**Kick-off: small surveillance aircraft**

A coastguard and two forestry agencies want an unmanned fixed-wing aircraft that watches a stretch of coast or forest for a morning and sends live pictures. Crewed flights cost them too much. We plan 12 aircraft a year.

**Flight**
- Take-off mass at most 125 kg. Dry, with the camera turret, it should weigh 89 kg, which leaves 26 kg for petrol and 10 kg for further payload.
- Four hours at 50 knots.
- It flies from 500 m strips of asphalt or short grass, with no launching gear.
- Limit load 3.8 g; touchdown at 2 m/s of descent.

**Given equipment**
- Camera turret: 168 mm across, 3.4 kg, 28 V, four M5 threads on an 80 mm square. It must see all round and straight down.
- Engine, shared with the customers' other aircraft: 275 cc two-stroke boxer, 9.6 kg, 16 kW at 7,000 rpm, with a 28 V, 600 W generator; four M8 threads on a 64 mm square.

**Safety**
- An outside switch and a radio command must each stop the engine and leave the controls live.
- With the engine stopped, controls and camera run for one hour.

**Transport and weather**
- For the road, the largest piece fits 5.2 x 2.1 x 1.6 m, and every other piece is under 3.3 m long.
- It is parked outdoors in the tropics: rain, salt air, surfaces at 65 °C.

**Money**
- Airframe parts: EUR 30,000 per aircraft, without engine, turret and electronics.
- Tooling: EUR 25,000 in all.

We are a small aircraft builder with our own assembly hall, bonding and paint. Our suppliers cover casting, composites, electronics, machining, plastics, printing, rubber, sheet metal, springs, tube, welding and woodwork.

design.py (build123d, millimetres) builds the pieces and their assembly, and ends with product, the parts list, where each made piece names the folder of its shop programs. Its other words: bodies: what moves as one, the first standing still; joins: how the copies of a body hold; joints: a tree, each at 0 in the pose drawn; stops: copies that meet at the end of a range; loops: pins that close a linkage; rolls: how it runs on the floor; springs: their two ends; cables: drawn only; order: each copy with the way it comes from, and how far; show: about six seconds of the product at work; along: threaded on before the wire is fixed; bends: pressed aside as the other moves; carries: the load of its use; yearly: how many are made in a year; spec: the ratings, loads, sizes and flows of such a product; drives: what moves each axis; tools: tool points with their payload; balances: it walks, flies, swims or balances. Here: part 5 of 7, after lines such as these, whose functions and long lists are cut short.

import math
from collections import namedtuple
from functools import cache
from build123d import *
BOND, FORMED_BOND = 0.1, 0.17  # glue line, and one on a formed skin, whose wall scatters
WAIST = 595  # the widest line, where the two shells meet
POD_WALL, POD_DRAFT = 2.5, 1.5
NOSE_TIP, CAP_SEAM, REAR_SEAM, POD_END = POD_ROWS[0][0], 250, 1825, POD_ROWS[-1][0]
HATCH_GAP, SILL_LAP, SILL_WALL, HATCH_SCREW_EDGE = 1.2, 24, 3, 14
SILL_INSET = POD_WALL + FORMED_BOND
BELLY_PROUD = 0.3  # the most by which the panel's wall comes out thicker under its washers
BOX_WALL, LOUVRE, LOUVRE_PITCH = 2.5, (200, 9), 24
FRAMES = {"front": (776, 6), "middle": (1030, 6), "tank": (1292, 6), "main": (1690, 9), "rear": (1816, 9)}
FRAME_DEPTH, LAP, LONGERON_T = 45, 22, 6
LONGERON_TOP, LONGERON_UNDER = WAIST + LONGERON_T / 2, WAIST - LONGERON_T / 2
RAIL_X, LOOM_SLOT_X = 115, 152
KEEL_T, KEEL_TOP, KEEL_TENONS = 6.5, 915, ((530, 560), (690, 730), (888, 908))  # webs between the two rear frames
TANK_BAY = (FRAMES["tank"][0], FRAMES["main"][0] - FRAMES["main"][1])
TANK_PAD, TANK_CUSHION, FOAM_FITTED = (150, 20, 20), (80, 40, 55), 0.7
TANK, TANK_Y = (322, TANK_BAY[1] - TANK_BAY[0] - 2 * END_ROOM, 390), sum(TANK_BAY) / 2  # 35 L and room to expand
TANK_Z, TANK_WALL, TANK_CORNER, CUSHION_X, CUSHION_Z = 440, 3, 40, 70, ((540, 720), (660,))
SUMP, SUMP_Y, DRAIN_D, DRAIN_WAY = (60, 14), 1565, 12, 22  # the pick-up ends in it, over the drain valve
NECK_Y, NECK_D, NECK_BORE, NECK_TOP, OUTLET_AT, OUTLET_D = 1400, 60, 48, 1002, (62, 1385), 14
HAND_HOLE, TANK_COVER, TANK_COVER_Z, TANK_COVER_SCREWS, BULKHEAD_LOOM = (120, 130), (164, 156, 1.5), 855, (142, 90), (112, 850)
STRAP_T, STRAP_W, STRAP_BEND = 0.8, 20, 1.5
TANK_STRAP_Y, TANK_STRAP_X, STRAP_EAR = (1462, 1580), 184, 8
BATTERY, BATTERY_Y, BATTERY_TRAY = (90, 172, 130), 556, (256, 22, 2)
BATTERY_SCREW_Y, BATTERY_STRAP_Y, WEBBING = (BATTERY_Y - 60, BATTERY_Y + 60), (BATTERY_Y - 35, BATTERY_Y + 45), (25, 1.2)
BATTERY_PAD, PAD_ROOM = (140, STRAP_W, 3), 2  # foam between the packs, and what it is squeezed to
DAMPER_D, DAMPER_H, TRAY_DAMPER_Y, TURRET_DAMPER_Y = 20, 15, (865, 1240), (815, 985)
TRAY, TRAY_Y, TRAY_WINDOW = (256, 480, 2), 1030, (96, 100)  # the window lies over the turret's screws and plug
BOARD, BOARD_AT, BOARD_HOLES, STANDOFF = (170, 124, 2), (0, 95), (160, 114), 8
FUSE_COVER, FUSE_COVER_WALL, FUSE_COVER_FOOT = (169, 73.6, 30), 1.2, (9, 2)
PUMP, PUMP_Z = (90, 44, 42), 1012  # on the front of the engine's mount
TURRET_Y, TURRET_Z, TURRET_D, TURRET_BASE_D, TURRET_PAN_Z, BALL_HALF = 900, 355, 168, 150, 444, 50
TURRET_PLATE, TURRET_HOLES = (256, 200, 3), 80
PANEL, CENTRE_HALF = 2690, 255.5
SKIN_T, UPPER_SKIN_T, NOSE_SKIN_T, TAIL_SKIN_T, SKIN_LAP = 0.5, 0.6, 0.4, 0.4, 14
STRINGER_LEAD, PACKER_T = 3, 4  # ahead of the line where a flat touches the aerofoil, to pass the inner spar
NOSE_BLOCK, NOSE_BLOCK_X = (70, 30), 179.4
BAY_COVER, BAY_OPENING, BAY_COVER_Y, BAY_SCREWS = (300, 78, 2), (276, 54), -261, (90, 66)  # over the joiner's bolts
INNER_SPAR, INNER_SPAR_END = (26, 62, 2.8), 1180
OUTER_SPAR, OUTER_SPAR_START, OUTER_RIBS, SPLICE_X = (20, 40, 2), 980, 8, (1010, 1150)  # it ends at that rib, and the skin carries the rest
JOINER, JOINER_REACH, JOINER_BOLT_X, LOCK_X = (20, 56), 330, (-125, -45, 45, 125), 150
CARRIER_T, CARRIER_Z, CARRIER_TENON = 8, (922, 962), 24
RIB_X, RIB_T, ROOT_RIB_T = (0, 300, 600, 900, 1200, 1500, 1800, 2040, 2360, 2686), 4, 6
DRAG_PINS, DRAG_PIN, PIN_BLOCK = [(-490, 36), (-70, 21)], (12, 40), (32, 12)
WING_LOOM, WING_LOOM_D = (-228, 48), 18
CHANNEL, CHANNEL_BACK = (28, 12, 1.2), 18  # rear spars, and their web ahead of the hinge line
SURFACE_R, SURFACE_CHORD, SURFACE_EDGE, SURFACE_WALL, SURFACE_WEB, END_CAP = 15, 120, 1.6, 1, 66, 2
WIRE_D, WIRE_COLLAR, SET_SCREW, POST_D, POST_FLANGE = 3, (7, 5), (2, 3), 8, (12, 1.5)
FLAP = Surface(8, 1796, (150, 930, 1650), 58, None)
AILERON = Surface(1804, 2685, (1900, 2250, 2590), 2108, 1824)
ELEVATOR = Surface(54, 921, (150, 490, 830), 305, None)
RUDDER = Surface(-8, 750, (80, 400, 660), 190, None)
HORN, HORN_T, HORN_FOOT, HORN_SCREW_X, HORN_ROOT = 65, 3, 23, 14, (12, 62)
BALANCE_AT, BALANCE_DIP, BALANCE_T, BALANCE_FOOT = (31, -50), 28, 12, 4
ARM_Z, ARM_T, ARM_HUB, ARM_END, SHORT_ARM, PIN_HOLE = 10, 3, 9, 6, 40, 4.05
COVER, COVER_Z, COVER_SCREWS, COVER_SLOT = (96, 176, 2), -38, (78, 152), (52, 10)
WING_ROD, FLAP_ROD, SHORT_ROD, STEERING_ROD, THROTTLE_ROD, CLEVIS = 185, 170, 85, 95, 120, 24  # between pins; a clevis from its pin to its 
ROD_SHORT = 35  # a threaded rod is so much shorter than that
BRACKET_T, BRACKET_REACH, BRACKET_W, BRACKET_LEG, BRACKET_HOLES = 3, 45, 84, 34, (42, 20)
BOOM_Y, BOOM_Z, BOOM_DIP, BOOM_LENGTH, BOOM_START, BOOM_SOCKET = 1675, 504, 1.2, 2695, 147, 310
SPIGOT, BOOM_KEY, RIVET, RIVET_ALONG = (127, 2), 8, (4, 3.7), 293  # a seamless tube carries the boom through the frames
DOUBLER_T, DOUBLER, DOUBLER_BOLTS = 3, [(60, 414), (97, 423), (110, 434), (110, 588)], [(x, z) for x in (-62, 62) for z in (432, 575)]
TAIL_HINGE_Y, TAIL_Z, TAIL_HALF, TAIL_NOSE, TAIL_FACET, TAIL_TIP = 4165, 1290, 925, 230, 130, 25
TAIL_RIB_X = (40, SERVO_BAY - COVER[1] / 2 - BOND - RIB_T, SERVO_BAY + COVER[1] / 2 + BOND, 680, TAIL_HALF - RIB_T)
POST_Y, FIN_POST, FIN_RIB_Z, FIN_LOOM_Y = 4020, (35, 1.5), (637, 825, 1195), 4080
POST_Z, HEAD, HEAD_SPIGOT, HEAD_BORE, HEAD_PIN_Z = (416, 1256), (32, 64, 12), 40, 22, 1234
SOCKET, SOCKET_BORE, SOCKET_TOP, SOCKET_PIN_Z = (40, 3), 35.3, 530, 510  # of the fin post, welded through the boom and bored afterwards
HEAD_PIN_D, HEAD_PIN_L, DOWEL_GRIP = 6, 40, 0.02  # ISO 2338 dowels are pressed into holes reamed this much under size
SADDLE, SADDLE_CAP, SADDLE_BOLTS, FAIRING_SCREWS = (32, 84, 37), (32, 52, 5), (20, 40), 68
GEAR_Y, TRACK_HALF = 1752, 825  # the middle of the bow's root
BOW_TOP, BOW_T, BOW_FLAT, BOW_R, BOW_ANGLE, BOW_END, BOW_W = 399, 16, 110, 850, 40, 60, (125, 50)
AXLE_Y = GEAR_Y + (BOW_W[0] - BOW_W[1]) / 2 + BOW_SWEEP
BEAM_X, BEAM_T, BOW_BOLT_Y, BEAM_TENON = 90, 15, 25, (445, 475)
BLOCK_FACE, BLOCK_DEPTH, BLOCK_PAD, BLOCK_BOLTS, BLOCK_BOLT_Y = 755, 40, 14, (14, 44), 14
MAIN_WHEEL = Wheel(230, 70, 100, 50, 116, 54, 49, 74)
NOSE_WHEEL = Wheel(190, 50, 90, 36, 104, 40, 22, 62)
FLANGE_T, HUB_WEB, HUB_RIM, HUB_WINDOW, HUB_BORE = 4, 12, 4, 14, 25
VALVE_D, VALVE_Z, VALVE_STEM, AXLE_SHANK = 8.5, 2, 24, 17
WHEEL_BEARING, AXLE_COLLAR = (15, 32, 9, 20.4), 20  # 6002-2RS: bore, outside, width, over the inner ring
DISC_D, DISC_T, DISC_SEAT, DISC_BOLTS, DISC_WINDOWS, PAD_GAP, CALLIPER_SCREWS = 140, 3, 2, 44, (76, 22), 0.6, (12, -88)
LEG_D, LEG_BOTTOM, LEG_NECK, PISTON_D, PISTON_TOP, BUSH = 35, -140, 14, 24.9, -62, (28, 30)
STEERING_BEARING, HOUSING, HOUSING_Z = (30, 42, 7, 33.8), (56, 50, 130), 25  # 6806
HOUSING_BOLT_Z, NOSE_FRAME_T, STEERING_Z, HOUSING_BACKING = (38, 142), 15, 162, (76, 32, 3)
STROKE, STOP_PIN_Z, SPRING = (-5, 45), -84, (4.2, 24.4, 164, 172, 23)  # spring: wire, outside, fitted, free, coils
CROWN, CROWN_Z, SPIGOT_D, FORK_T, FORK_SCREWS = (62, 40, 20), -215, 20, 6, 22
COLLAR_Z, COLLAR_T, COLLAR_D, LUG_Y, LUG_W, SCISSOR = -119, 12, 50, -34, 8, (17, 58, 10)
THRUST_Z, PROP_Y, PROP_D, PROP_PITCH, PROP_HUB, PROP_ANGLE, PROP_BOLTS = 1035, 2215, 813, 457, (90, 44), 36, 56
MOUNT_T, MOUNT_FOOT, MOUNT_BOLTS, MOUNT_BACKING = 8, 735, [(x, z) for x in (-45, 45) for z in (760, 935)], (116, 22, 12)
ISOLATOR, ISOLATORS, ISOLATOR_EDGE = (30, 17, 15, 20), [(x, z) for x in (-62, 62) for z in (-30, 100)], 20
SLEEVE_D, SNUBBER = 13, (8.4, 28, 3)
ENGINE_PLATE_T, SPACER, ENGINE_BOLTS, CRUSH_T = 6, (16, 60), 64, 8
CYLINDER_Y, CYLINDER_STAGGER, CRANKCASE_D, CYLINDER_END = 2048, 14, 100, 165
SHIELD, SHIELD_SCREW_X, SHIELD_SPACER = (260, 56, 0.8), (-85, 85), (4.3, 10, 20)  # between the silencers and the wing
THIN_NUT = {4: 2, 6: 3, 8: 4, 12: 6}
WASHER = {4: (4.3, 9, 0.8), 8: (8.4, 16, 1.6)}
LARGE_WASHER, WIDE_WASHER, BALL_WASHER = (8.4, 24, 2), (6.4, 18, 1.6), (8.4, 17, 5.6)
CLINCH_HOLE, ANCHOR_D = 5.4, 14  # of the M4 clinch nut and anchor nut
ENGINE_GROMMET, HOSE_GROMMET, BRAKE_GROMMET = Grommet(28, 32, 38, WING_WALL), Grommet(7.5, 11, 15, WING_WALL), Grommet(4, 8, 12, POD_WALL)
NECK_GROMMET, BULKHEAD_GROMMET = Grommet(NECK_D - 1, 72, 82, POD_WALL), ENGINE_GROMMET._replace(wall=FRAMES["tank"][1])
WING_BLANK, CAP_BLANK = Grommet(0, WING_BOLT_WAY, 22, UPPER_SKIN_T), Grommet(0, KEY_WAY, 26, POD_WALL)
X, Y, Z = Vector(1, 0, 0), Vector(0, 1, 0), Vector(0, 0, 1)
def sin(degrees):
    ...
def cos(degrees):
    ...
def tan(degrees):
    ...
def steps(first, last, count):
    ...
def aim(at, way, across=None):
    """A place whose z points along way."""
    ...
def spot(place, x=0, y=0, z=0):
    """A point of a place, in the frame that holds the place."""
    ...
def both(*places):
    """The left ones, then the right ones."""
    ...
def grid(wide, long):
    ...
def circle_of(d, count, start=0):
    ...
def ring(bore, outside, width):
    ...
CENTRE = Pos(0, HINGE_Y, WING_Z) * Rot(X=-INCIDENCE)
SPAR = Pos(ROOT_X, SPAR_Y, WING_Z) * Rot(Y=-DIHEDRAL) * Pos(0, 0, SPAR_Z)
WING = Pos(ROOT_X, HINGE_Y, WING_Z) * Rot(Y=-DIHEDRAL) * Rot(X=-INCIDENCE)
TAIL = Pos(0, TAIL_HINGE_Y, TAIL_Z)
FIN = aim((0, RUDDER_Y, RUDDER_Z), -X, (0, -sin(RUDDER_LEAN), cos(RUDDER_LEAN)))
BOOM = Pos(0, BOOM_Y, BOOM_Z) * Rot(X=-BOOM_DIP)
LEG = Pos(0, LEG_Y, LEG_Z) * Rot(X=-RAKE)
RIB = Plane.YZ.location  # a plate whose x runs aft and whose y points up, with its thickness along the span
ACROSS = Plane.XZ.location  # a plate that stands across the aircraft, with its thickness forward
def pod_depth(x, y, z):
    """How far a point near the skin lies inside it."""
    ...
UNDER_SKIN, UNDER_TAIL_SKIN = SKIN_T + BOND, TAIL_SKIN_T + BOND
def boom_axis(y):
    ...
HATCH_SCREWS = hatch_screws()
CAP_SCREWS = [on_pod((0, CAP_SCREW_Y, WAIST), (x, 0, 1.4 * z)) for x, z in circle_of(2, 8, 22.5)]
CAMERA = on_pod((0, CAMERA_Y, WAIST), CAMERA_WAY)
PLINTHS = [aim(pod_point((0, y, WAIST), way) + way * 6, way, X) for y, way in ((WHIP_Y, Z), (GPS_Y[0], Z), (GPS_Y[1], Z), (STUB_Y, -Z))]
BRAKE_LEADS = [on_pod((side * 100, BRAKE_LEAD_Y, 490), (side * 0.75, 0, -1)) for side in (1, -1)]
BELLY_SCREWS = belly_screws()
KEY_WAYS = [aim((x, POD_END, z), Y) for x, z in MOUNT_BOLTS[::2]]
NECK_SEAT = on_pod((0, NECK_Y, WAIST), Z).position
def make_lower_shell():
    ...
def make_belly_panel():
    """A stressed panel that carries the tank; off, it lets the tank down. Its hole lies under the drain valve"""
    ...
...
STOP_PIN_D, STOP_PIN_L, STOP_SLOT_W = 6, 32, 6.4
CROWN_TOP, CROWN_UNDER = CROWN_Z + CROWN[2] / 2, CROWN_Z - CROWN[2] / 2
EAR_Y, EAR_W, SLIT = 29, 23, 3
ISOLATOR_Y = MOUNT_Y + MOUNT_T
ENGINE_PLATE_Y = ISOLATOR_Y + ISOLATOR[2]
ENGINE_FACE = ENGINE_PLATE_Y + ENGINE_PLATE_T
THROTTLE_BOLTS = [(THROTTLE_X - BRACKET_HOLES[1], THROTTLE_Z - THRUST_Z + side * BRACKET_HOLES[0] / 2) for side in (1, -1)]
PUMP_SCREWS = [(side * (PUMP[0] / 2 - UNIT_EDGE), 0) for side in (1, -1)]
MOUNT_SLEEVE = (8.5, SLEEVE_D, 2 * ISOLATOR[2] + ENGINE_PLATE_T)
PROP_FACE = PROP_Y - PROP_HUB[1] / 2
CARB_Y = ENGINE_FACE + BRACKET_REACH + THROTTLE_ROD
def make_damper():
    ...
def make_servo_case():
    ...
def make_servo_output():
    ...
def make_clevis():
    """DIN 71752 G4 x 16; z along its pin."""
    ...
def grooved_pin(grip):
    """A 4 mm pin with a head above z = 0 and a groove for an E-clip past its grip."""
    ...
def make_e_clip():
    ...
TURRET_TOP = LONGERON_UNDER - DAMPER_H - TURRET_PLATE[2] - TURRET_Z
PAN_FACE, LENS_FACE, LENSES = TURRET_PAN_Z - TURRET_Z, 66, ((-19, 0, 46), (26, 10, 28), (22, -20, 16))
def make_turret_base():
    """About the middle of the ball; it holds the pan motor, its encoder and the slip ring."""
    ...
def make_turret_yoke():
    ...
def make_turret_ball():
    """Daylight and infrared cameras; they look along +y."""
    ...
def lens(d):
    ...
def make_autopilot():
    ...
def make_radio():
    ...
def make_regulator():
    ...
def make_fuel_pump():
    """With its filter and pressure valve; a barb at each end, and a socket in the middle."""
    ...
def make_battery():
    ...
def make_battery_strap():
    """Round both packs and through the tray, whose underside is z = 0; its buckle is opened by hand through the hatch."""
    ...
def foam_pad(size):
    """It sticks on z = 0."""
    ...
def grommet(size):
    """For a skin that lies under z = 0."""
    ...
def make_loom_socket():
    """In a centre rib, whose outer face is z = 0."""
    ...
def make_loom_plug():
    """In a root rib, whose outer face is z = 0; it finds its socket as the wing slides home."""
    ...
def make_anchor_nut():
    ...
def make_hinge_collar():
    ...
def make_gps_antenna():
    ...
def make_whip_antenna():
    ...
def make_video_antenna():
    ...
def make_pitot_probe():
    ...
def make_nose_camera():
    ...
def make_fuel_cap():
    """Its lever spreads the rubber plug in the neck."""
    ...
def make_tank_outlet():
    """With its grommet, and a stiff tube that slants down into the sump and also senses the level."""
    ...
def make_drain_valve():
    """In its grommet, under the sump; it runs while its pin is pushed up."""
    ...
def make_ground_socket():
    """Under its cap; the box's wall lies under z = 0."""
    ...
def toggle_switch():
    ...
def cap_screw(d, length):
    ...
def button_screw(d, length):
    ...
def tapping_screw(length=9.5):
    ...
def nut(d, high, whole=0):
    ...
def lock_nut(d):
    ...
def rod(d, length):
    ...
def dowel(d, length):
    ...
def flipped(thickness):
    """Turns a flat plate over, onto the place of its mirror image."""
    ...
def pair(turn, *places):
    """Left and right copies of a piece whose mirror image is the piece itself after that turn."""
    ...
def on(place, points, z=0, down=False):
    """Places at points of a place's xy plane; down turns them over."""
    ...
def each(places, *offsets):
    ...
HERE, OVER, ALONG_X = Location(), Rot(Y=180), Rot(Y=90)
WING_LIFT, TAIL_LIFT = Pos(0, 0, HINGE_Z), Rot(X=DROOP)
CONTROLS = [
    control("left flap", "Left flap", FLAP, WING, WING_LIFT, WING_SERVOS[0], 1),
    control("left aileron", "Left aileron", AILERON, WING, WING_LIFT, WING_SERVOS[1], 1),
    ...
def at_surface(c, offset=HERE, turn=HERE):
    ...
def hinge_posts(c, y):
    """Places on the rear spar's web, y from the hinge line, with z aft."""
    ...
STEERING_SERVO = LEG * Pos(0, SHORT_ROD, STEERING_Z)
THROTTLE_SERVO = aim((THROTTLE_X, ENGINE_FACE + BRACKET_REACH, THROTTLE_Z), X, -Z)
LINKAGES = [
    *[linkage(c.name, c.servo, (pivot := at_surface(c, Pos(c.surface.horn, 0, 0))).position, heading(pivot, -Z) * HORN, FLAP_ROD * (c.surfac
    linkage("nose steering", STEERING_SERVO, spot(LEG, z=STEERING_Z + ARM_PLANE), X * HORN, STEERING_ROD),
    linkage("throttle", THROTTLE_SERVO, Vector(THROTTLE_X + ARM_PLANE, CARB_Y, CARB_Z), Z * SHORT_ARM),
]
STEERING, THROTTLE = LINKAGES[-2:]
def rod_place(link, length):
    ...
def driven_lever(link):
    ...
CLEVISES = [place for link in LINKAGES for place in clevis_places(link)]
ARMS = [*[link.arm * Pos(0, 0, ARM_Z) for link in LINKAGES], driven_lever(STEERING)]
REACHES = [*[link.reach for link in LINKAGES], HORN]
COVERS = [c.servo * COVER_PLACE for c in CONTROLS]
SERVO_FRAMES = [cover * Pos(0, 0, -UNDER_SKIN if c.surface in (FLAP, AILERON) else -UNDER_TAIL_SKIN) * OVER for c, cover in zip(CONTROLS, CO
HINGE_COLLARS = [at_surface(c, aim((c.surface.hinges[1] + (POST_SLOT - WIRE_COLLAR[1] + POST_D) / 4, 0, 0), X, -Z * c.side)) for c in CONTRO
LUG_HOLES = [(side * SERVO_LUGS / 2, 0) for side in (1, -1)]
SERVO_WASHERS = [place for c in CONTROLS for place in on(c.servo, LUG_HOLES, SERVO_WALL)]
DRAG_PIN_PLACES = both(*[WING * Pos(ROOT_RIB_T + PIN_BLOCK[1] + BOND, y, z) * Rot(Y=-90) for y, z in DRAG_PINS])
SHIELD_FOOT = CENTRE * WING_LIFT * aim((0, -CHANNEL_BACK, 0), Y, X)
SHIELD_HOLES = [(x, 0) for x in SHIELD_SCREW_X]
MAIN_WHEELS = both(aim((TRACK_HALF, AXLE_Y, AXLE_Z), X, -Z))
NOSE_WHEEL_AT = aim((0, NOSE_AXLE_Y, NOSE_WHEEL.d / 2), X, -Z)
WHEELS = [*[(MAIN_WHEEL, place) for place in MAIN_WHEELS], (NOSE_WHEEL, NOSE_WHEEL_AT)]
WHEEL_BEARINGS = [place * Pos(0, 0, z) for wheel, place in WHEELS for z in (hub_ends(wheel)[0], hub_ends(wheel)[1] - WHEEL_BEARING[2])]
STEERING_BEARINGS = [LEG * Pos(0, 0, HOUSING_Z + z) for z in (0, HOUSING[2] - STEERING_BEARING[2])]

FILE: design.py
AXLE_ENDS = (Pos(0, 0, BLOCK_FACE - BLOCK_DEPTH - TRACK_HALF) * OVER, Pos(0, 0, hub_ends(MAIN_WHEEL)[1]))
KNEE = Vector(0, LUG_Y - math.sqrt(SCISSOR[1] ** 2 - ((COLLAR_Z - CROWN_Z) / 2) ** 2), (COLLAR_Z + CROWN_Z) / 2)
SCISSOR_ROOTS = [Vector(0, LUG_Y, COLLAR_Z), Vector(0, LUG_Y, CROWN_Z)]
SCISSOR_PINS = [LEG * aim(at + X * SCISSOR[0] / 2, X, Z) for at in (SCISSOR_ROOTS[0], KNEE, SCISSOR_ROOTS[1])]
ENGINE = Pos(0, 0, THRUST_Z)
CYLINDERS = [ENGINE * aim((0, CYLINDER_Y + side * CYLINDER_STAGGER, 0), X * side, Y * side) for side in (1, -1)]
PROPELLER = aim((0, PROP_FACE, THRUST_Z), Y, (-sin(PROP_ANGLE), 0, cos(PROP_ANGLE)))
TURRET = Pos(0, TURRET_Y, TURRET_Z)

TRAY_AT = Pos(0, TRAY_Y, LONGERON_TOP + DAMPER_H)
BOARD_PLACE = TRAY_AT * Pos(*BOARD_AT, STANDOFF)
BATTERY_FLOOR = LONGERON_TOP + BATTERY_TRAY[2]
BATTERIES = on(Pos(0, BATTERY_Y, BATTERY_FLOOR), [(side * (BATTERY[0] + PAD_ROOM) / 2, 0) for side in (1, -1)])
PUMP_AT = aim((0, MOUNT_Y, PUMP_Z), -Y, X)
PITOT = aim((0, NOSE_TIP - BOND, WAIST), -Y, X)
DAMPERS = [
    *on(Pos(0, 0, LONGERON_TOP), [(side * RAIL_X, y) for y in TRAY_DAMPER_Y for side in (1, -1)]),
    *on(Pos(0, 0, LONGERON_UNDER), [(side * RAIL_X, y) for y in TURRET_DAMPER_Y for side in (1, -1)], down=True),
]
ISOLATOR_PLACES = [aim((x, ISOLATOR_Y, THRUST_Z + z), Y, X) for x, z in ISOLATORS]
TANK_STRAP_HOLES = [(side * TANK_STRAP_X, y) for y in TANK_STRAP_Y for side in (1, -1)]
BATTERY_TRAY_HOLES = [(side * RAIL_X, y) for y in BATTERY_SCREW_Y for side in (1, -1)]
TANK_PADS = [place for y in TANK_STRAP_Y for place in both(aim((TANK_STRAP[0], y, LONGERON_TOP + TANK_PAD[0] / 2 + 6), -X, Z))]
END_CUSHIONS = [[aim((side * CUSHION_X, y, z), way, X) for z in heights for side in (1, -1)] for y, way, heights in zip(TANK_BAY, (Y, -Y), CUSHION_Z)]
BULKHEAD = aim((0, FRAMES["tank"][0] - FRAMES["tank"][1], TANK_COVER_Z), -Y, X)  # the front of the tank frame, in the middle of its cover
UNDER_RAIL = [*on(Pos(0, 0, LONGERON_UNDER), TANK_STRAP_HOLES, down=True), *each(DAMPERS, Pos(0, 0, -LONGERON_T) * OVER)]
LOWER_MOUNT, UPPER_MOUNT = MOUNT_BOLTS[::2], MOUNT_BOLTS[1::2]
MOUNT_HEADS = [*[aim((x, ISOLATOR_Y, z), Y, X) for x, z in LOWER_MOUNT], *[aim((x, REAR_BAY[1] - CARRIER_T, z), -Y, X) for x, z in UPPER_MOUNT]]
HOUSING_BACKS = [LEG * aim((x, HOUSING[1] / 2 + NOSE_FRAME_T, z), Y, X) for x, z in HOUSING_BOLTS]
SPLICES = both(*[SPAR * aim((x, INNER_SPAR[0] / 2, -OUTER_SPAR_DROP), Y, X) for x in SPLICE_X])
FRAME_PLACE = {name: Pos(0, y, 0) * ACROSS for name, (y, _) in FRAMES.items()}
DOUBLER_HEADS = [aim((x, y, z), way, X) for y, way in ((DOUBLER_Y[0] - DOUBLER_T, -Y), (DOUBLER_Y[1], Y)) for x, z in DOUBLER_BOLTS]
DOUBLER_BACKS = each(DOUBLER_HEADS, Pos(0, 0, -DOUBLER_T - FRAMES["main"][1]) * OVER)
BOW_PLACE = Pos(0, GEAR_Y, 0)
BOW_UNDER = on(BOW_PLACE, BOW_BOLTS, BOW_TOP - BOW_T, True)
LEG_BOLT_PLACES = both(*[BOW_PLACE * aim(at, BOW_NORMAL, Y) for at in LEG_BOLTS])
CLIPS_ALONG = steps(0, BOW_ARC, 7)[1:]
M4_WASHER, M8_WASHER = [Pos(0, 0, WASHER[d][2]) for d in (4, 8)]
IN_PLACE = "Lower shell, Upper shell, Hatch, Hatch sill, Hatch gasket, Belly panel, Belly sill, Tank floor, Nose cap, Rear cap, Nose ring, Nose blister, Side box, Tank vent, Whip plinth, Front GPS plinth, Rear GPS plinth, Belly plinth, Left root fillet, Right root fillet, Fin skin"
FIN_FILLETS = "Left front fin fillet, Left rear fin fillet, Right front fin fillet, Right rear fin fillet"


def under_sill(place):
    """Under a screw of the hatch or the belly panel, as close as the rim of an anchor nut lies to the curved sill."""
    depth = SILL_INSET + SILL_WALL + BOND
    return place * Pos(0, 0, min(pod_depth(*spot(place, x, y, -depth)) for x, y in circle_of(ANCHOR_D, 12)) - 2 * depth) * OVER


def on_bow(along, side):
    """A place on the bow's rear edge: x along it, z aft."""
    before, at, after = [Vector(side * bow_point(s)[0], GEAR_Y + bow_edges(s)[1], bow_point(s)[1]) for s in (along - 1, along, along + 1)]
    run = (after - before).normalized()
    return aim(at, Y - run * run.Y, run) * Pos(0, 0, BOND)


AT = {
    # Pod
    **{name: [HERE] for name in IN_PLACE.split(", ")},
    "Boom collar": [aim((0, POD_END + BOND, boom_axis(POD_END)), Y, X)],
    "Seam strap": pair(OVER, Pos(0, 0, WAIST)),
    "Cap blank": KEY_WAYS,
    "Hatch washer": HATCH_SCREWS,
    "Hatch screw": each(HATCH_SCREWS, M4_WASHER),
    "Belly washer": each(BELLY_SCREWS, Pos(0, 0, BELLY_PROUD)),
    "Belly screw": each(BELLY_SCREWS, Pos(0, 0, BELLY_PROUD) * M4_WASHER),
    "Anchor nut": [*map(under_sill, HATCH_SCREWS + BELLY_SCREWS), *on(Pos(0, 0, LONGERON_UNDER - BOND), BATTERY_TRAY_HOLES, down=True), *on(BULKHEAD, grid(*TANK_COVER_SCREWS), -FRAMES["tank"][1] - BOND, True)],
    "Nose cap screw": CAP_SCREWS,
    "Pitot probe": [PITOT],
    "Pitot washer": [PITOT * Pos(0, 0, -POD_WALL - BOND) * OVER],
    "Pitot nut": [PITOT * Pos(0, 0, -POD_WALL - BOND - 2) * OVER],
    "Nose camera": [CAMERA],
    "Whip antenna": PLINTHS[:1],
    "GPS antenna": PLINTHS[1:3],
    "Video antenna": PLINTHS[3:],
    "Antenna nut": each(PLINTHS, Pos(0, 0, -PLINTH_H) * OVER),
    "Ignition switch": SWITCHES[:1],
    "Master switch": SWITCHES[1:],
    "Switch nut": SWITCHES,
    "Ground socket": [GROUND_SOCKET],
    "Socket nut": [GROUND_SOCKET * Pos(0, 0, -BOX_WALL) * OVER],
    "Brake grommet": BRAKE_LEADS,
    # Keel
    "Nose frame": [NOSE_FRAME],
    **{f"{name.capitalize()} frame": [place] for name, place in FRAME_PLACE.items()},
    "Longeron": pair(flipped(LONGERON_T), Pos(0, 0, LONGERON_UNDER)),
    "Gear beam": pair(flipped(BEAM_T), Pos(BEAM_X - BEAM_T / 2, 0, 0) * RIB),
    "Keel web": pair(flipped(KEEL_T), Pos(BEAM_X - KEEL_T / 2, 0, 0) * RIB),
    **{name: [Pos(0, y, 0) * ACROSS] for name, y in zip(("Front doubler", "Rear doubler"), DOUBLER_Y)},
    "Doubler bolt": DOUBLER_HEADS,
    "Doubler washer": DOUBLER_BACKS,
    "Doubler nut": each(DOUBLER_BACKS, Pos(0, 0, WIDE_WASHER[2])),
    "Nut plate": [Pos(0, FRAMES["main"][0] - FRAMES["main"][1], JOINER_Z) * ACROSS],
    # Fuel, supply and avionics
    "Fuel tank": [Pos(0, TANK_Y, TANK_Z)],
    "Fuel cap": [Pos(0, NECK_Y, NECK_TOP)],
    "Neck grommet": [Pos(NECK_SEAT)],
    "Tank outlet": [Pos(*OUTLET_AT, TANK_Z + TANK[2])],
    "Drain valve": [aim((0, SUMP_Y, TANK_Z - SUMP[1]), -Z, X)],
    "Tank pad": TANK_PADS,
    "Tank cushion": [*sum(END_CUSHIONS, []), *[aim((0, y, LONGERON_TOP + TANK_STRAP[1]), -Z, X) for y in TANK_STRAP_Y]],
    "Tank cover": [BULKHEAD],
    "Tank cover screw": on(BULKHEAD, grid(*TANK_COVER_SCREWS), TANK_COVER[2]),
    "Bulkhead grommet": on(BULKHEAD, [(side * BULKHEAD_LOOM[0], BULKHEAD_LOOM[1] - TANK_COVER_Z) for side in (1, -1)]),
    "Tank strap": [Pos(0, y, LONGERON_TOP) for y in TANK_STRAP_Y],
    "Tank strap screw": on(Pos(0, 0, LONGERON_TOP + STRAP_T), TANK_STRAP_HOLES),
    "Fuel pump": [PUMP_AT],
    "Pump screw": on(PUMP_AT, PUMP_SCREWS, PUMP[2]),
    "Battery tray": [Pos(0, BATTERY_Y, LONGERON_TOP)],
    "Battery": BATTERIES,
    "Battery strap": [Pos(0, y, LONGERON_TOP) for y in BATTERY_STRAP_Y],
    "Battery pad": [aim((PAD_ROOM / 2, BATTERY_Y, BATTERY_FLOOR + BATTERY[2] / 2), -X, Y)],
    "Battery tray screw": on(Pos(0, 0, BATTERY_FLOOR), BATTERY_TRAY_HOLES),
    "Rail washer": UNDER_RAIL,
    "Rail nut": each(UNDER_RAIL, M4_WASHER),
    "Damper": DAMPERS,
    "Damper screw": [*each(DAMPERS[:4], Pos(0, 0, DAMPER_H + TRAY[2])), *each(DAMPERS[4:], Pos(0, 0, DAMPER_H + TURRET_PLATE[2]))],
    "Avionics tray": [TRAY_AT],
    **{name: on(TRAY_AT, [at], TRAY[2]) for name, (_, at) in zip(("Autopilot", "Command radio", "Video transmitter", "Regulator"), TRAY_UNITS)},
    "Tray screw": on(TRAY_AT, TRAY_UNIT_HOLES, down=True),
    "Standoff": on(TRAY_AT, TRAY_STANDOFFS),
    "Power board": [BOARD_PLACE],
    "Fuse cover": [BOARD_PLACE * Pos(0, 0, BOARD[2])],
    "Board screw": on(BOARD_PLACE, grid(*BOARD_HOLES), BOARD[2] + FUSE_COVER_FOOT[1]),
    # Turret
    "Turret plate": [TURRET * Pos(0, 0, TURRET_TOP)],
    "Turret screw": on(TURRET, grid(TURRET_HOLES, TURRET_HOLES), TURRET_TOP + TURRET_PLATE[2]),
    **{name: [TURRET] for name in ("Turret base", "Turret yoke", "Turret ball")},
    **{name: [TURRET * aim((x, LENS_FACE - 4, z), Y)] for name, (x, z, _) in zip(("Infrared window", "Daylight window", "Rangefinder window"), LENSES)},
    # Wing
    **{name: [CENTRE] for name in ("Centre upper skin", "Centre lower skin", "Bay cover", "Bay frame", "Mount seal", "Left root seal", "Right root seal")},
    "Bay screw": [CENTRE * place * Pos(0, 0, BAY_COVER[2]) for place in BAY_SCREW_PLACES],
    "Nose block": pair(flipped(NOSE_BLOCK[0]), CENTRE * Pos(NOSE_BLOCK_X, 0, 0) * RIB),
    "Centre cap strip": [CENTRE * Pos(-CENTRE_HALF, 0, 0)],
    "Hose grommet": [CENTRE * HOSE_PLACE],
    "Grommet": [CENTRE * place for place in GROMMETS],
    "Centre rib": pair(flipped(ROOT_RIB_T), CENTRE * Pos(CENTRE_HALF - ROOT_RIB_T, 0, 0) * RIB),
    "Centre rear spar": [CENTRE * WING_LIFT],
    "Rear carrier": [Pos(0, REAR_BAY[1], 0) * ACROSS],
    "Loom socket": both(CENTRE * aim((CENTRE_HALF, *WING_LOOM), X, Y)),
    "Loom plug": both(WING * aim((0, *WING_LOOM), -X, Y)),
    "Wing joiner": [JOINER_PLACE],
    "Joiner bolt": on(JOINER_PLACE, [(x, 0) for x in JOINER_BOLT_X], down=True),
    "Wing bolt": both(SPAR * Pos(LOCK_X, 0, INNER_SPAR[1] / 2)),
    "Wing blank": both(WING * WING_BOLT_SEAT),
    **{f"{side} {name} skin": [place] for name in ("wing", "nose") for side, place in zip(("Left", "Right"), both(WING))},
    "Wing lower skin": pair(flipped(SKIN_T), WING * LOWER_SKIN),
    "Stringer": pair(Rot(Z=180), *[WING * stringer_place(line) for line in STRINGER_LINES]),
    "Short stringer": pair(Rot(Z=180), *[WING * line.location * Pos(1, 0, -UNDER_SKIN) for line in SHORT_LINES]),
    "Spar packer": pair(flipped(PACKER_T), WING * PACKER_FACE),
    **{f"{side} {name}": [place] for name in ("tip", "tip tail") for side, place in zip(("Left", "Right"), both(WING * Pos(PANEL + BOND, 0, 0)))},
    "Inner spar": pair(Rot(Z=180), SPAR),
    "Outer spar": pair(Rot(Z=180), SPAR * Pos(0, 0, -OUTER_SPAR_DROP)),
    "Splice bolt": SPLICES,
    "Splice nut": each(SPLICES, Pos(0, 0, -INNER_SPAR[0]) * OVER),
    **{f"Wing rib {k + 1}": pair(flipped(RIB_T if x else ROOT_RIB_T), WING * Pos(x, 0, 0) * RIB) for k, x in enumerate(RIB_X)},
    "Wing rear spar": pair(OVER, WING * WING_LIFT),
    "Cap strip": pair(Pos(-PANEL, 0, 0), WING),
    "Pin block": DRAG_PIN_PLACES,
    "Drag pin": DRAG_PIN_PLACES,
    # Control surfaces and linkages
    **{c.piece: [at_surface(c)] for c in CONTROLS},
    "End cap": [at_surface(c, Pos(x, 0, 0) * RIB, flipped(END_CAP)) for c in CONTROLS for x in (c.surface.start, c.surface.end - END_CAP)],
    **{f"{name} hinge wire": [at_surface(c, Pos(surface.start + END_CAP / 2, 0, 0) * ALONG_X) for c in CONTROLS if c.surface is surface] for name, surface in (("Flap", FLAP), ("Aileron", AILERON), ("Elevator", ELEVATOR), ("Rudder", RUDDER))},
    "Hinge collar": HINGE_COLLARS,
    "Collar set screw": each(HINGE_COLLARS, aim((WIRE_D / 2 + SET_SCREW[1], 0, WIRE_COLLAR[1] / 2), X, Z)),
    "Hard point": [at_surface(c, Pos(x, 0, 0)) for c in CONTROLS for x in hard_points(c.surface)],
    "Hinge post": [place for c in CONTROLS for place in hinge_posts(c, -CHANNEL_BACK)],
    "Hinge nut": [place * OVER for c in CONTROLS for place in hinge_posts(c, -CHANNEL_BACK - CHANNEL[2])],
    **{name: [at_surface(c, Pos(c.surface.horn, 0, 0)) for c in CONTROLS if c.side == side] for name, side in (("Left horn", 1), ("Right horn", -1))},
    "Horn screw": [at_surface(c, Pos(x, y, -SURFACE_R - HORN_T) * OVER) for c in CONTROLS for x, y in surface_screws(c.surface)[:2]],
    "Balance bracket": [at_surface(c, Pos(AILERON.balance - BALANCE_T / 2, 0, 0) * RIB, flipped(BALANCE_T)) for c in CONTROLS if c.surface is AILERON],
    "Balance screw": [at_surface(c, Pos(x, y, -SURFACE_R - BALANCE_FOOT) * OVER) for c in CONTROLS for x, y in surface_screws(c.surface)[2:]],
    "Mass balance": [at_surface(c, Pos(AILERON.balance, 0, 0) * RIB * aim(BALANCE_AT, BALANCE_WAY, Z)) for c in CONTROLS if c.surface is AILERON],
    "Servo case": [link.servo for link in LINKAGES],
    "Servo output": [link.arm for link in LINKAGES],
    "Servo washer": SERVO_WASHERS,
    "Servo screw": [*each(SERVO_WASHERS, M4_WASHER), *on(STEERING_SERVO, LUG_HOLES, BRACKET_T), *on(THROTTLE_SERVO, LUG_HOLES, BRACKET_T)],
    "Servo frame": SERVO_FRAMES[:-1],
    "Fin servo frame": SERVO_FRAMES[-1:],
    "Servo bracket": [STEERING_SERVO, THROTTLE_SERVO],
    "Servo cover": [c.servo for c in CONTROLS],
    "Cover screw": [p for cover in COVERS for p in on(cover, grid(*COVER_SCREWS), COVER[2])],
    **{name: [place for place, reach in zip(ARMS, REACHES) if reach == size] for name, size in (("Servo arm", HORN), ("Short arm", SHORT_ARM))},
    "Arm washer": each(ARMS, Pos(0, 0, ARM_T)),
    "Arm screw": each(ARMS, Pos(0, 0, ARM_T) * M4_WASHER),
    "Flap pushrod": [rod_place(link, FLAP_ROD - ROD_SHORT) for link in LINKAGES[0:4:2]],
    "Aileron pushrod": [rod_place(link, WING_ROD - ROD_SHORT) for link in LINKAGES[1:4:2]],
    "Short pushrod": [rod_place(link, SHORT_ROD - ROD_SHORT) for link in LINKAGES[4:7]],
    "Steering pushrod": [rod_place(STEERING, STEERING_ROD - ROD_SHORT)],
    "Throttle pushrod": [rod_place(THROTTLE, THROTTLE_ROD - ROD_SHORT)],
    "Clevis": CLEVISES,
    "Clevis nut": each(CLEVISES, aim((0, CLEVIS, 0), Y, X)),
    "Clevis pin": each(CLEVISES, Pos(0, 0, 4)),
    "E-clip": [*each(CLEVISES, Pos(0, 0, -4.72)), *each(SCISSOR_PINS, Pos(0, 0, -SCISSOR[0] - 0.72))],
    # Boom and tail
    **{name: [BOOM] for name in ("Boom top", "Boom bottom", "Boom spigot", "Boom bond")},
    **{name: [Pos()] for name in ("Front seat bond", "Rear seat bond")},
    "Boom rivet": [BOOM * place for place in RIVETS],
    "Spigot grommet": [BOOM * Pos(0, BOOM_LOOM_Y - BOOM_Y - SPIGOT[0] / 2 * tan(BOOM_DIP), SPIGOT[0] / 2)],
    "Tail cap": [BOOM * aim((0, BOOM_LENGTH + BOND, 0), Y, X)],
    "Boom grommet": [Pos(0, FIN_LOOM_Y, boom_top(FIN_LOOM_Y))],
    "Tail connector": [Pos(0, FIN_LOOM_Y, FIN_RIB_Z[-1] + RIB_T)],
    **{name: [Pos(0, POST_Y, POST_Z[0])] for name in ("Fin post", "Fin socket", "Post plug")},
    **{f"Fin rib {k + 1}": [place] for k, place in enumerate(FIN_RIB_PLACES)},
    **{name: [HERE] for name in FIN_FILLETS.split(", ")},
    "Fin rear spar": [FIN],
    "Fin head": [Pos(0, POST_Y, POST_Z[1])],
    **{name: [aim((0, POST_Y - HEAD_PIN_L / 2, z), Y)] for name, z in (("Head pin", HEAD_PIN_Z), ("Socket pin", SOCKET_PIN_Z))},
    "Tail saddle": [Pos(0, POST_Y, SADDLE_Z)],
    "Saddle cap": [Pos(0, POST_Y, SADDLE_Z + SADDLE[2])],
    "Tail bolt": on(Pos(0, POST_Y, SADDLE_Z + SADDLE[2]), grid(*SADDLE_BOLTS), SADDLE_CAP[2]),
    **{name: [TAIL] for name in ("Tailplane skin", "Tailplane lower skin", "Tailplane nose skin", "Tailplane rear spar", "Tail fairing")},
    "Tailplane spar": [TAIL * Pos(0, TAIL_SPAR_Y, 0)],
    "Tailplane rib": pair(flipped(RIB_T), *[TAIL * Pos(x, 0, 0) * RIB for x in TAIL_RIB_X]),
    "Tailplane tip": pair(OVER, TAIL * Pos(TAIL_HALF + BOND, 0, 0)),
    "Fairing screw": on(TAIL, [(0, TAIL_SPAR_Y + side * FAIRING_SCREWS / 2) for side in (1, -1)], FAIRING_SEAT),
    # Main gear and wheels
    "Main bow": [BOW_PLACE],
    "Bow washer": BOW_UNDER,
    "Bow bolt": each(BOW_UNDER, Pos(0, 0, BALL_WASHER[2])),
    "Rocker strip": [aim((side * BEAM_X, GEAR_Y, BOW_TOP), Z, Y) for side in (1, -1)],
    "Cable clip": [on_bow(along, side) for side in (1, -1) for along in CLIPS_ALONG[1::2]],
    "Axle block": pair(flipped(BLOCK_W), Pos(0, AXLE_Y + BLOCK_W / 2, 0) * ACROSS),
    "Block bolt": LEG_BOLT_PLACES,
    **{name: MAIN_WHEELS for name in ("Main axle", "Main hub", "Main tyre", "Calliper", "Brake pad")},
    "Axle washer": each(MAIN_WHEELS, *AXLE_ENDS),
    "Axle nut": each(MAIN_WHEELS, *[end * Pos(0, 0, 2) for end in AXLE_ENDS]),
    "Main rim flange": each(MAIN_WHEELS, Pos(0, 0, -MAIN_WHEEL.bead_width / 2 - FLANGE_T)),
    "Rim screw": [p for wheel, place in WHEELS for p in on(place, circle_of(wheel.bolts, 5), -wheel.bead_width / 2 - FLANGE_T, True)],
    "Tyre valve": [place * aim((-wheel.bead / 2, 0, VALVE_Z), -X, Z) for wheel, place in WHEELS],
    "Wheel bearing inner": WHEEL_BEARINGS,
    "Wheel bearing outer": WHEEL_BEARINGS,
    "Main bearing spacer": each(WHEEL_BEARINGS[:4:2], Pos(0, 0, WHEEL_BEARING[2])),
    "Brake disc": each(MAIN_WHEELS, Pos(0, 0, DISC_FACE)),
    "Disc screw": [p for place in MAIN_WHEELS for p in on(place, circle_of(DISC_BOLTS, 4, 45), DISC_FACE, True)],
    "Calliper screw": each(MAIN_WHEELS, *[aim((side * CALLIPER_SCREWS[0], BLOCK_W / 2 + 8, CALLIPER_SCREWS[1]), Y, X) for side in (1, -1)]),
    # Nose gear
    "Steering housing": [LEG * Pos(0, 0, HOUSING_Z)],
    "Housing backing plate": [LEG * aim((0, HOUSING[1] / 2 + NOSE_FRAME_T, HOUSING_BOLT_Z[0]), Y, X)],
    "Lower housing bolt": each(HOUSING_BACKS[:2], Pos(0, 0, HOUSING_BACKING[2])),
    "Upper housing bolt": each(HOUSING_BACKS[2:], Pos(0, 0, BRACKET_T)),
    "Steering bearing inner": STEERING_BEARINGS,
    "Steering bearing outer": STEERING_BEARINGS,
    "Steering bearing spacer": [STEERING_BEARINGS[0] * Pos(0, 0, STEERING_BEARING[2])],
    **{name: [LEG] for name in ("Leg tube", "Piston")},
    "Steering spacer": [LEG * Pos(0, 0, HOUSING_Z + HOUSING[2])],
    "Leg bush": [LEG * Pos(0, 0, LEG_BOTTOM)],
    **{name: [LEG * Pos(0, 0, PISTON_TOP)] for name in ("Leg spring", "Strut damper", "Strut damper rod")},
    "Spring seat": [LEG * Pos(0, 0, SPRING_TOP)],
    "Bump ring": [LEG * Pos(0, 0, CROWN_TOP)],
    "Stop pin": [LEG * aim((-STOP_PIN_L / 2, 0, STOP_PIN_Z), X)],
    "Leg collar": [LEG * Pos(0, 0, COLLAR_Z - COLLAR_T / 2)],
    "Collar screw": [LEG * aim((EAR_W / 2, EAR_Y, COLLAR_Z), X)],
    "Fork crown": [LEG * Pos(0, 0, CROWN_UNDER)],
    "Piston washer": [LEG * Pos(0, 0, CROWN_UNDER) * OVER],
    "Piston screw": [LEG * Pos(0, 0, CROWN_UNDER - 2) * OVER],
    "Fork leg": pair(flipped(FORK_T), LEG * Pos(CROWN[0] / 2, 0, 0) * RIB),
    "Fork screw": both(*[LEG * aim((CROWN[0] / 2 + FORK_T, side * FORK_SCREWS / 2, CROWN_Z), X, Z) for side in (1, -1)]),
    "Scissor link": [LEG * aim(root, (X * side).cross(KNEE - root), X * side) * Pos(0, 0, -SCISSOR[2] / 2) for root, side in zip(SCISSOR_ROOTS, (1, -1))],
    "Scissor pin": SCISSOR_PINS,
    **{name: [NOSE_WHEEL_AT] for name in ("Nose axle", "Nose hub", "Nose tyre")},
    "Nose rim flange": [NOSE_WHEEL_AT * Pos(0, 0, -NOSE_WHEEL.bead_width / 2 - FLANGE_T)],
    "Nose bearing spacer": [WHEEL_BEARINGS[4] * Pos(0, 0, WHEEL_BEARING[2])],
    "Nose axle collar": [NOSE_WHEEL_AT * Pos(0, 0, NOSE_WHEEL.inboard)],
    "Nose axle screw": both(NOSE_WHEEL_AT * Pos(0, 0, CROWN[0] / 2 + FORK_T)),
    # Engine
    "Mount plate": [Pos(0, ISOLATOR_Y, 0) * ACROSS],
    "Mount backing plate": [aim((0, REAR_BAY[1], LOWER_MOUNT[0][1]), -Y, X), aim((0, ISOLATOR_Y, UPPER_MOUNT[0][1]), Y, X)],
    "Frame sleeve": [aim((x, MOUNT_Y, z), -Y, X) for x, z in MOUNT_BOLTS],
    "Mount bolt": each(MOUNT_HEADS[:2], M8_WASHER),
    "Carrier bolt": each(MOUNT_HEADS[2:], M8_WASHER),
    "Mount washer": MOUNT_HEADS,
    "Mount nut": each(ISOLATOR_PLACES, Pos(0, 0, -MOUNT_T) * OVER),
    "Throttle bolt": [ENGINE * aim((x, ENGINE_PLATE_Y, z), -Y, X) for x, z in THROTTLE_BOLTS],
    "Throttle nut": [ENGINE * aim((x, ENGINE_FACE + BRACKET_T, z), Y, X) for x, z in THROTTLE_BOLTS],
    "Shield nut": on(SHIELD_FOOT, SHIELD_HOLES, -CHANNEL[2], True),
    "Shield spacer": on(SHIELD_FOOT, SHIELD_HOLES),
    "Heat shield": [SHIELD_FOOT * Pos(0, 0, SHIELD_SPACER[2])],
    "Shield screw": on(SHIELD_FOOT, SHIELD_HOLES, SHIELD_SPACER[2] + SHIELD[2]),
    "Engine isolator": each(ISOLATOR_PLACES, Pos(0, 0, ISOLATOR[2]) * OVER, Pos(0, 0, ISOLATOR[2] + ENGINE_PLATE_T)),
    "Mount sleeve": ISOLATOR_PLACES,
    "Snubbing washer": each(ISOLATOR_PLACES, Pos(0, 0, MOUNT_SLEEVE[2])),
    "Isolator bolt": each(ISOLATOR_PLACES, Pos(0, 0, MOUNT_SLEEVE[2] + SNUBBER[2])),
    "Engine plate": [ENGINE * Pos(0, ENGINE_FACE, 0) * ACROSS],
    "Engine spacer": [ENGINE * aim((x, ENGINE_FACE, z), Y, X) for x, z in grid(ENGINE_BOLTS, ENGINE_BOLTS)],
    "Engine bolt": [ENGINE * aim((x, ENGINE_PLATE_Y, z), -Y, X) for x, z in grid(ENGINE_BOLTS, ENGINE_BOLTS)],
    **{name: [ENGINE] for name in ("Crankcase", "Carburettor")},
    **{name: CYLINDERS for name in ("Cylinder", "Plug cap", "Silencer")},
    "Throttle lever": [driven_lever(THROTTLE)],

    "Air filter": [ENGINE * Pos(0, CARB_Y, CRANKCASE_D / 2 + 45)],
    "Ignition box": [ENGINE * Pos(0, CYLINDER_Y + 36, CRANKCASE_D / 2)],
    **{name: [PROPELLER] for name in ("Crankshaft", "Propeller")},
    "Crush plate": [PROPELLER * Pos(0, 0, PROP_HUB[1])],
    "Propeller bolt": on(PROPELLER, circle_of(PROP_BOLTS, 6), PROP_HUB[1] + CRUSH_T),
}


def placed(name, piece):
    return [place * piece for place in AT[name]]


if __name__ == "__main__":
    assembly = Compound(
        children=[
            *placed("Lower shell", make_lower_shell()),  # Lower shell
            *placed("Upper shell", make_upper_shell()),  # Upper shell
            *placed("Hatch", make_hatch()),  # Hatch
            *placed("Hatch sill", make_hatch_sill()),  # Hatch sill
            *placed("Hatch gasket", make_hatch_gasket()),  # Hatch gasket
            *placed("Belly panel", make_belly_panel()),  # Belly panel
            *placed("Belly sill", make_belly_sill()),  # Belly sill
            *placed("Seam strap", make_seam_strap()),  # Seam strap
            *placed("Nose cap", make_nose_cap()),  # Nose cap
            *placed("Rear cap", make_rear_cap()),  # Rear cap
            *placed("Cap blank", grommet(CAP_BLANK)),  # Cap blank
            *placed("Nose ring", make_nose_ring()),  # Nose ring
            *placed("Nose blister", make_nose_blister()),  # Nose blister
            *placed("Side box", make_side_box()),  # Side box
            *placed("Tank vent", make_tank_vent()),  # Tank vent
            *placed("Whip plinth", make_whip_plinth()),  # Whip plinth
            *placed("Front GPS plinth", make_front_gps_plinth()),  # Front GPS plinth
            *placed("Rear GPS plinth", make_rear_gps_plinth()),  # Rear GPS plinth
            *placed("Belly plinth", make_belly_plinth()),  # Belly plinth
            *placed("Left root fillet", make_left_root_fillet()),  # Left root fillet
            *placed("Right root fillet", make_right_root_fillet()),  # Right root fillet
            *placed("Fin skin", make_fin_skin()),  # Fin skin
            *placed("Boom collar", make_boom_collar()),  # Boom collar
            *placed("Hatch washer", ring(*WASHER[4])),  # Hatch washer
            *placed("Hatch screw", button_screw(4, 12)),  # Hatch screw
            *placed("Belly washer", ring(*WASHER[4])),  # Belly washer
            *placed("Belly screw", button_screw(4, 12)),  # Belly screw
            *placed("Anchor nut", make_anchor_nut()),  # Anchor nut
            *placed("Nose cap screw", tapping_screw()),  # Nose cap screw
            *placed("Pitot probe", make_pitot_probe()),  # Pitot probe
            *placed("Pitot washer", ring(*LARGE_WASHER)),  # Pitot washer
            *placed("Pitot nut", nut(8, THIN_NUT[8])),  # Pitot nut
            *placed("Nose camera", make_nose_camera()),  # Nose camera
            *placed("Whip antenna", make_whip_antenna()),  # Whip antenna
            *placed("GPS antenna", make_gps_antenna()),  # GPS antenna
            *placed("Video antenna", make_video_antenna()),  # Video antenna
            *placed("Antenna nut", nut(12, THIN_NUT[12])),  # Antenna nut
            *placed("Ignition switch", toggle_switch()),  # Ignition switch
            *placed("Master switch", toggle_switch()),  # Master switch
            *placed("Switch nut", nut(6, THIN_NUT[6])),  # Switch nut
            *placed("Ground socket", make_ground_socket()),  # Ground socket
            *placed("Socket nut", nut(12, THIN_NUT[12])),  # Socket nut
            *placed("Brake grommet", grommet(BRAKE_GROMMET)),  # Brake grommet
            *placed("Nose frame", make_nose_frame()),  # Nose frame
            *placed("Front frame", make_front_frame()),  # Front frame
            *placed("Middle frame", make_middle_frame()),  # Middle frame
            *placed("Tank frame", make_tank_frame()),  # Tank frame
            *placed("Main frame", make_main_frame()),  # Main frame
            *placed("Rear frame", make_rear_frame()),  # Rear frame
            *placed("Longeron", make_longeron()),  # Longeron
            *placed("Tank floor", make_tank_floor()),  # Tank floor
            *placed("Gear beam", make_gear_beam()),  # Gear beam
            *placed("Keel web", make_keel_web()),  # Keel web
            *placed("Front doubler", make_front_doubler()),  # Front doubler
            *placed("Rear doubler", make_rear_doubler()),  # Rear doubler
            *placed("Doubler bolt", cap_screw(6, 25)),  # Doubler bolt
            *placed("Doubler washer", ring(*WIDE_WASHER)),  # Doubler washer
            *placed("Doubler nut", lock_nut(6)),  # Doubler nut
            *placed("Nut plate", make_nut_plate()),  # Nut plate
            *placed("Fuel tank", make_fuel_tank()),  # Fuel tank
            *placed("Fuel cap", make_fuel_cap()),  # Fuel cap
            *placed("Neck grommet", grommet(NECK_GROMMET)),  # Neck grommet
            *placed("Tank outlet", make_tank_outlet()),  # Tank outlet
            *placed("Drain valve", make_drain_valve()),  # Drain valve
            *placed("Tank pad", foam_pad(TANK_PAD)),  # Tank pad
            *placed("Tank cushion", foam_pad(TANK_CUSHION)),  # Tank cushion
            *placed("Tank cover", make_tank_cover()),  # Tank cover
            *placed("Tank cover screw", button_screw(4, 12)),  # Tank cover screw
            *placed("Bulkhead grommet", grommet(BULKHEAD_GROMMET)),  # Bulkhead grommet
            *placed("Tank strap", make_tank_strap()),  # Tank strap
            *placed("Tank strap screw", cap_screw(4, 16)),  # Tank strap screw
            *placed("Fuel pump", make_fuel_pump()),  # Fuel pump
            *placed("Pump screw", cap_screw(4, 50)),  # Pump screw
            *placed("Battery tray", make_battery_tray()),  # Battery tray
            *placed("Battery", make_battery()),  # Battery
            *placed("Battery strap", make_battery_strap()),  # Battery strap
            *placed("Battery pad", foam_pad(BATTERY_PAD)),  # Battery pad
            *placed("Battery tray screw", cap_screw(4, 16)),  # Battery tray screw
            *placed("Rail washer", ring(*WASHER[4])),  # Rail washer
            *placed("Rail nut", lock_nut(4)),  # Rail nut
            *placed("Damper", make_damper()),  # Damper
            *placed("Damper screw", cap_screw(4, 8)),  # Damper screw
            *placed("Avionics tray", make_avionics_tray()),  # Avionics tray
            *placed("Autopilot", make_autopilot()),  # Autopilot
            *placed("Command radio", make_radio()),  # Command radio
            *placed("Video transmitter", make_radio()),  # Video transmitter
            *placed("Regulator", make_regulator()),  # Regulator
            *placed("Tray screw", cap_screw(4, 8)),  # Tray screw
            *placed("Standoff", ring(3, 4.2, STANDOFF)),  # Standoff
            *placed("Power board", make_power_board()),  # Power board
            *placed("Fuse cover", make_fuse_cover()),  # Fuse cover
            *placed("Board screw", cap_screw(3, 8)),  # Board screw
            *placed("Turret plate", make_turret_plate()),  # Turret plate
            *placed("Turret screw", cap_screw(5, 12)),  # Turret screw
            *placed("Turret base", make_turret_base()),  # Turret base
            *placed("Turret yoke", make_turret_yoke()),  # Turret yoke
            *placed("Turret ball", make_turret_ball()),  # Turret ball
            *placed("Infrared window", lens(LENSES[0][2])),  # Infrared window
            *placed("Daylight window", lens(LENSES[1][2])),  # Daylight window
            *placed("Rangefinder window", lens(LENSES[2][2])),  # Rangefinder window
            *placed("Centre upper skin", make_centre_upper_skin()),  # Centre upper skin
            *placed("Centre lower skin", make_centre_lower_skin()),  # Centre lower skin
            *placed("Bay cover", make_bay_cover()),  # Bay cover
            *placed("Bay frame", make_bay_frame()),  # Bay frame
            *placed("Mount seal", make_mount_seal()),  # Mount seal
            *placed("Left root seal", make_left_root_seal()),  # Left root seal
            *placed("Right root seal", make_right_root_seal()),  # Right root seal
            *placed("Bay screw", tapping_screw()),  # Bay screw
            *placed("Nose block", make_nose_block()),  # Nose block
            *placed("Centre cap strip", make_centre_cap_strip()),  # Centre cap strip
            *placed("Hose grommet", grommet(HOSE_GROMMET)),  # Hose grommet
            *placed("Grommet", grommet(ENGINE_GROMMET)),  # Grommet
            *placed("Centre rib", make_centre_rib()),  # Centre rib
            *placed("Centre rear spar", make_centre_rear_spar()),  # Centre rear spar
            *placed("Rear carrier", make_rear_carrier()),  # Rear carrier
            *placed("Loom socket", make_loom_socket()),  # Loom socket
            *placed("Loom plug", make_loom_plug()),  # Loom plug
            *placed("Wing joiner", make_wing_joiner()),  # Wing joiner
            *placed("Joiner bolt", cap_screw(8, 40)),  # Joiner bolt
            *placed("Wing bolt", cap_screw(8, 16)),  # Wing bolt
            *placed("Wing blank", grommet(WING_BLANK)),  # Wing blank
            *placed("Left wing skin", make_left_wing_skin()),  # Left wing skin
            *placed("Right wing skin", make_right_wing_skin()),  # Right wing skin
            *placed("Wing lower skin", make_wing_lower_skin()),  # Wing lower skin
            *placed("Left nose skin", make_left_nose_skin()),  # Left nose skin
            *placed("Right nose skin", make_right_nose_skin()),  # Right nose skin
            *placed("Stringer", make_stringer()),  # Stringer
            *placed("Short stringer", make_short_stringer()),  # Short stringer
            *placed("Spar packer", make_spar_packer()),  # Spar packer
            *placed("Left tip", make_left_tip()),  # Left tip
            *placed("Right tip", make_right_tip()),  # Right tip
            *placed("Left tip tail", make_left_tip_tail()),  # Left tip tail
            *placed("Right tip tail", make_right_tip_tail()),  # Right tip tail
            *placed("Inner spar", make_inner_spar()),  # Inner spar
            *placed("Outer spar", make_outer_spar()),  # Outer spar
            *placed("Splice bolt", cap_screw(6, 35)),  # Splice bolt
            *placed("Splice nut", lock_nut(6)),  # Splice nut
            *placed("Wing rib 1", make_wing_rib(1)),  # Wing rib 1
            *placed("Wing rib 2", make_wing_rib(2)),  # Wing rib 2
            *placed("Wing rib 3", make_wing_rib(3)),  # Wing rib 3
            *placed("Wing rib 4", make_wing_rib(4)),  # Wing rib 4
            *placed("Wing rib 5", make_wing_rib(5)),  # Wing rib 5
            *placed("Wing rib 6", make_wing_rib(6)),  # Wing rib 6
            *placed("Wing rib 7", make_wing_rib(7)),  # Wing rib 7
            *placed("Wing rib 8", make_wing_rib(8)),  # Wing rib 8
            *placed("Wing rib 9", make_wing_rib(9)),  # Wing rib 9
            *placed("Wing rib 10", make_wing_rib(10)),  # Wing rib 10
            *placed("Wing rear spar", make_wing_rear_spar()),  # Wing rear spar
            *placed("Cap strip", make_cap_strip()),  # Cap strip
            *placed("Pin block", make_pin_block()),  # Pin block
            *placed("Drag pin", dowel(*DRAG_PIN)),  # Drag pin
            *placed("Left flap", make_left_flap()),  # Left flap
            *placed("Left aileron", make_left_aileron()),  # Left aileron
            *placed("Right flap", make_right_flap()),  # Right flap
            *placed("Right aileron", make_right_aileron()),  # Right aileron
            *placed("Left elevator", make_left_elevator()),  # Left elevator
            *placed("Right elevator", make_right_elevator()),  # Right elevator
            *placed("Rudder", make_rudder()),  # Rudder
            *placed("End cap", make_end_cap()),  # End cap
            *placed("Flap hinge wire", make_hinge_wire(FLAP)),  # Flap hinge wire
            *placed("Aileron hinge wire", make_hinge_wire(AILERON)),  # Aileron hinge wire
            *placed("Elevator hinge wire", make_hinge_wire(ELEVATOR)),  # Elevator hinge wire
            *placed("Rudder hinge wire", make_hinge_wire(RUDDER)),  # Rudder hinge wire
            *placed("Hinge collar", make_hinge_collar()),  # Hinge collar
            *placed("Collar set screw", rod(*SET_SCREW)),  # Collar set screw
            *placed("Hard point", make_hard_point()),  # Hard point
            *placed("Hinge post", make_hinge_post()),  # Hinge post
            *placed("Hinge nut", lock_nut(5)),  # Hinge nut
            *placed("Left horn", make_left_horn()),  # Left horn
            *placed("Right horn", make_right_horn()),  # Right horn
            *placed("Horn screw", tapping_screw(13)),  # Horn screw
            *placed("Balance bracket", make_balance_bracket()),  # Balance bracket
            *placed("Balance screw", tapping_screw(13)),  # Balance screw
            *placed("Mass balance", make_mass_balance()),  # Mass balance
            *placed("Servo case", make_servo_case()),  # Servo case
            *placed("Servo output", make_servo_output()),  # Servo output
            *placed("Servo washer", ring(*WASHER[4])),  # Servo washer
            *placed("Servo screw", cap_screw(4, 12)),  # Servo screw
            *placed("Servo frame", make_servo_frame()),  # Servo frame
            *placed("Fin servo frame", make_fin_servo_frame()),  # Fin servo frame
            *placed("Servo bracket", make_servo_bracket()),  # Servo bracket
            *placed("Servo cover", make_servo_cover()),  # Servo cover
            *placed("Cover screw", tapping_screw(13)),  # Cover screw
            *placed("Servo arm", make_servo_arm()),  # Servo arm
            *placed("Short arm", make_short_arm()),  # Short arm
            *placed("Arm washer", ring(*WASHER[4])),  # Arm washer
            *placed("Arm screw", cap_screw(4, 8)),  # Arm screw
            *placed("Flap pushrod", rod(4, FLAP_ROD - ROD_SHORT)),  # Flap pushrod
            *placed("Aileron pushrod", rod(4, WING_ROD - ROD_SHORT)),  # Aileron pushrod
            *placed("Short pushrod", rod(4, SHORT_ROD - ROD_SHORT)),  # Short pushrod
            *placed("Steering pushrod", rod(4, STEERING_ROD - ROD_SHORT)),  # Steering pushrod
            *placed("Throttle pushrod", rod(4, THROTTLE_ROD - ROD_SHORT)),  # Throttle pushrod
            *placed("Clevis", make_clevis()),  # Clevis
            *placed("Clevis nut", nut(4, THIN_NUT[4])),  # Clevis nut
            *placed("Clevis pin", grooved_pin(8)),  # Clevis pin
            *placed("E-clip", make_e_clip()),  # E-clip
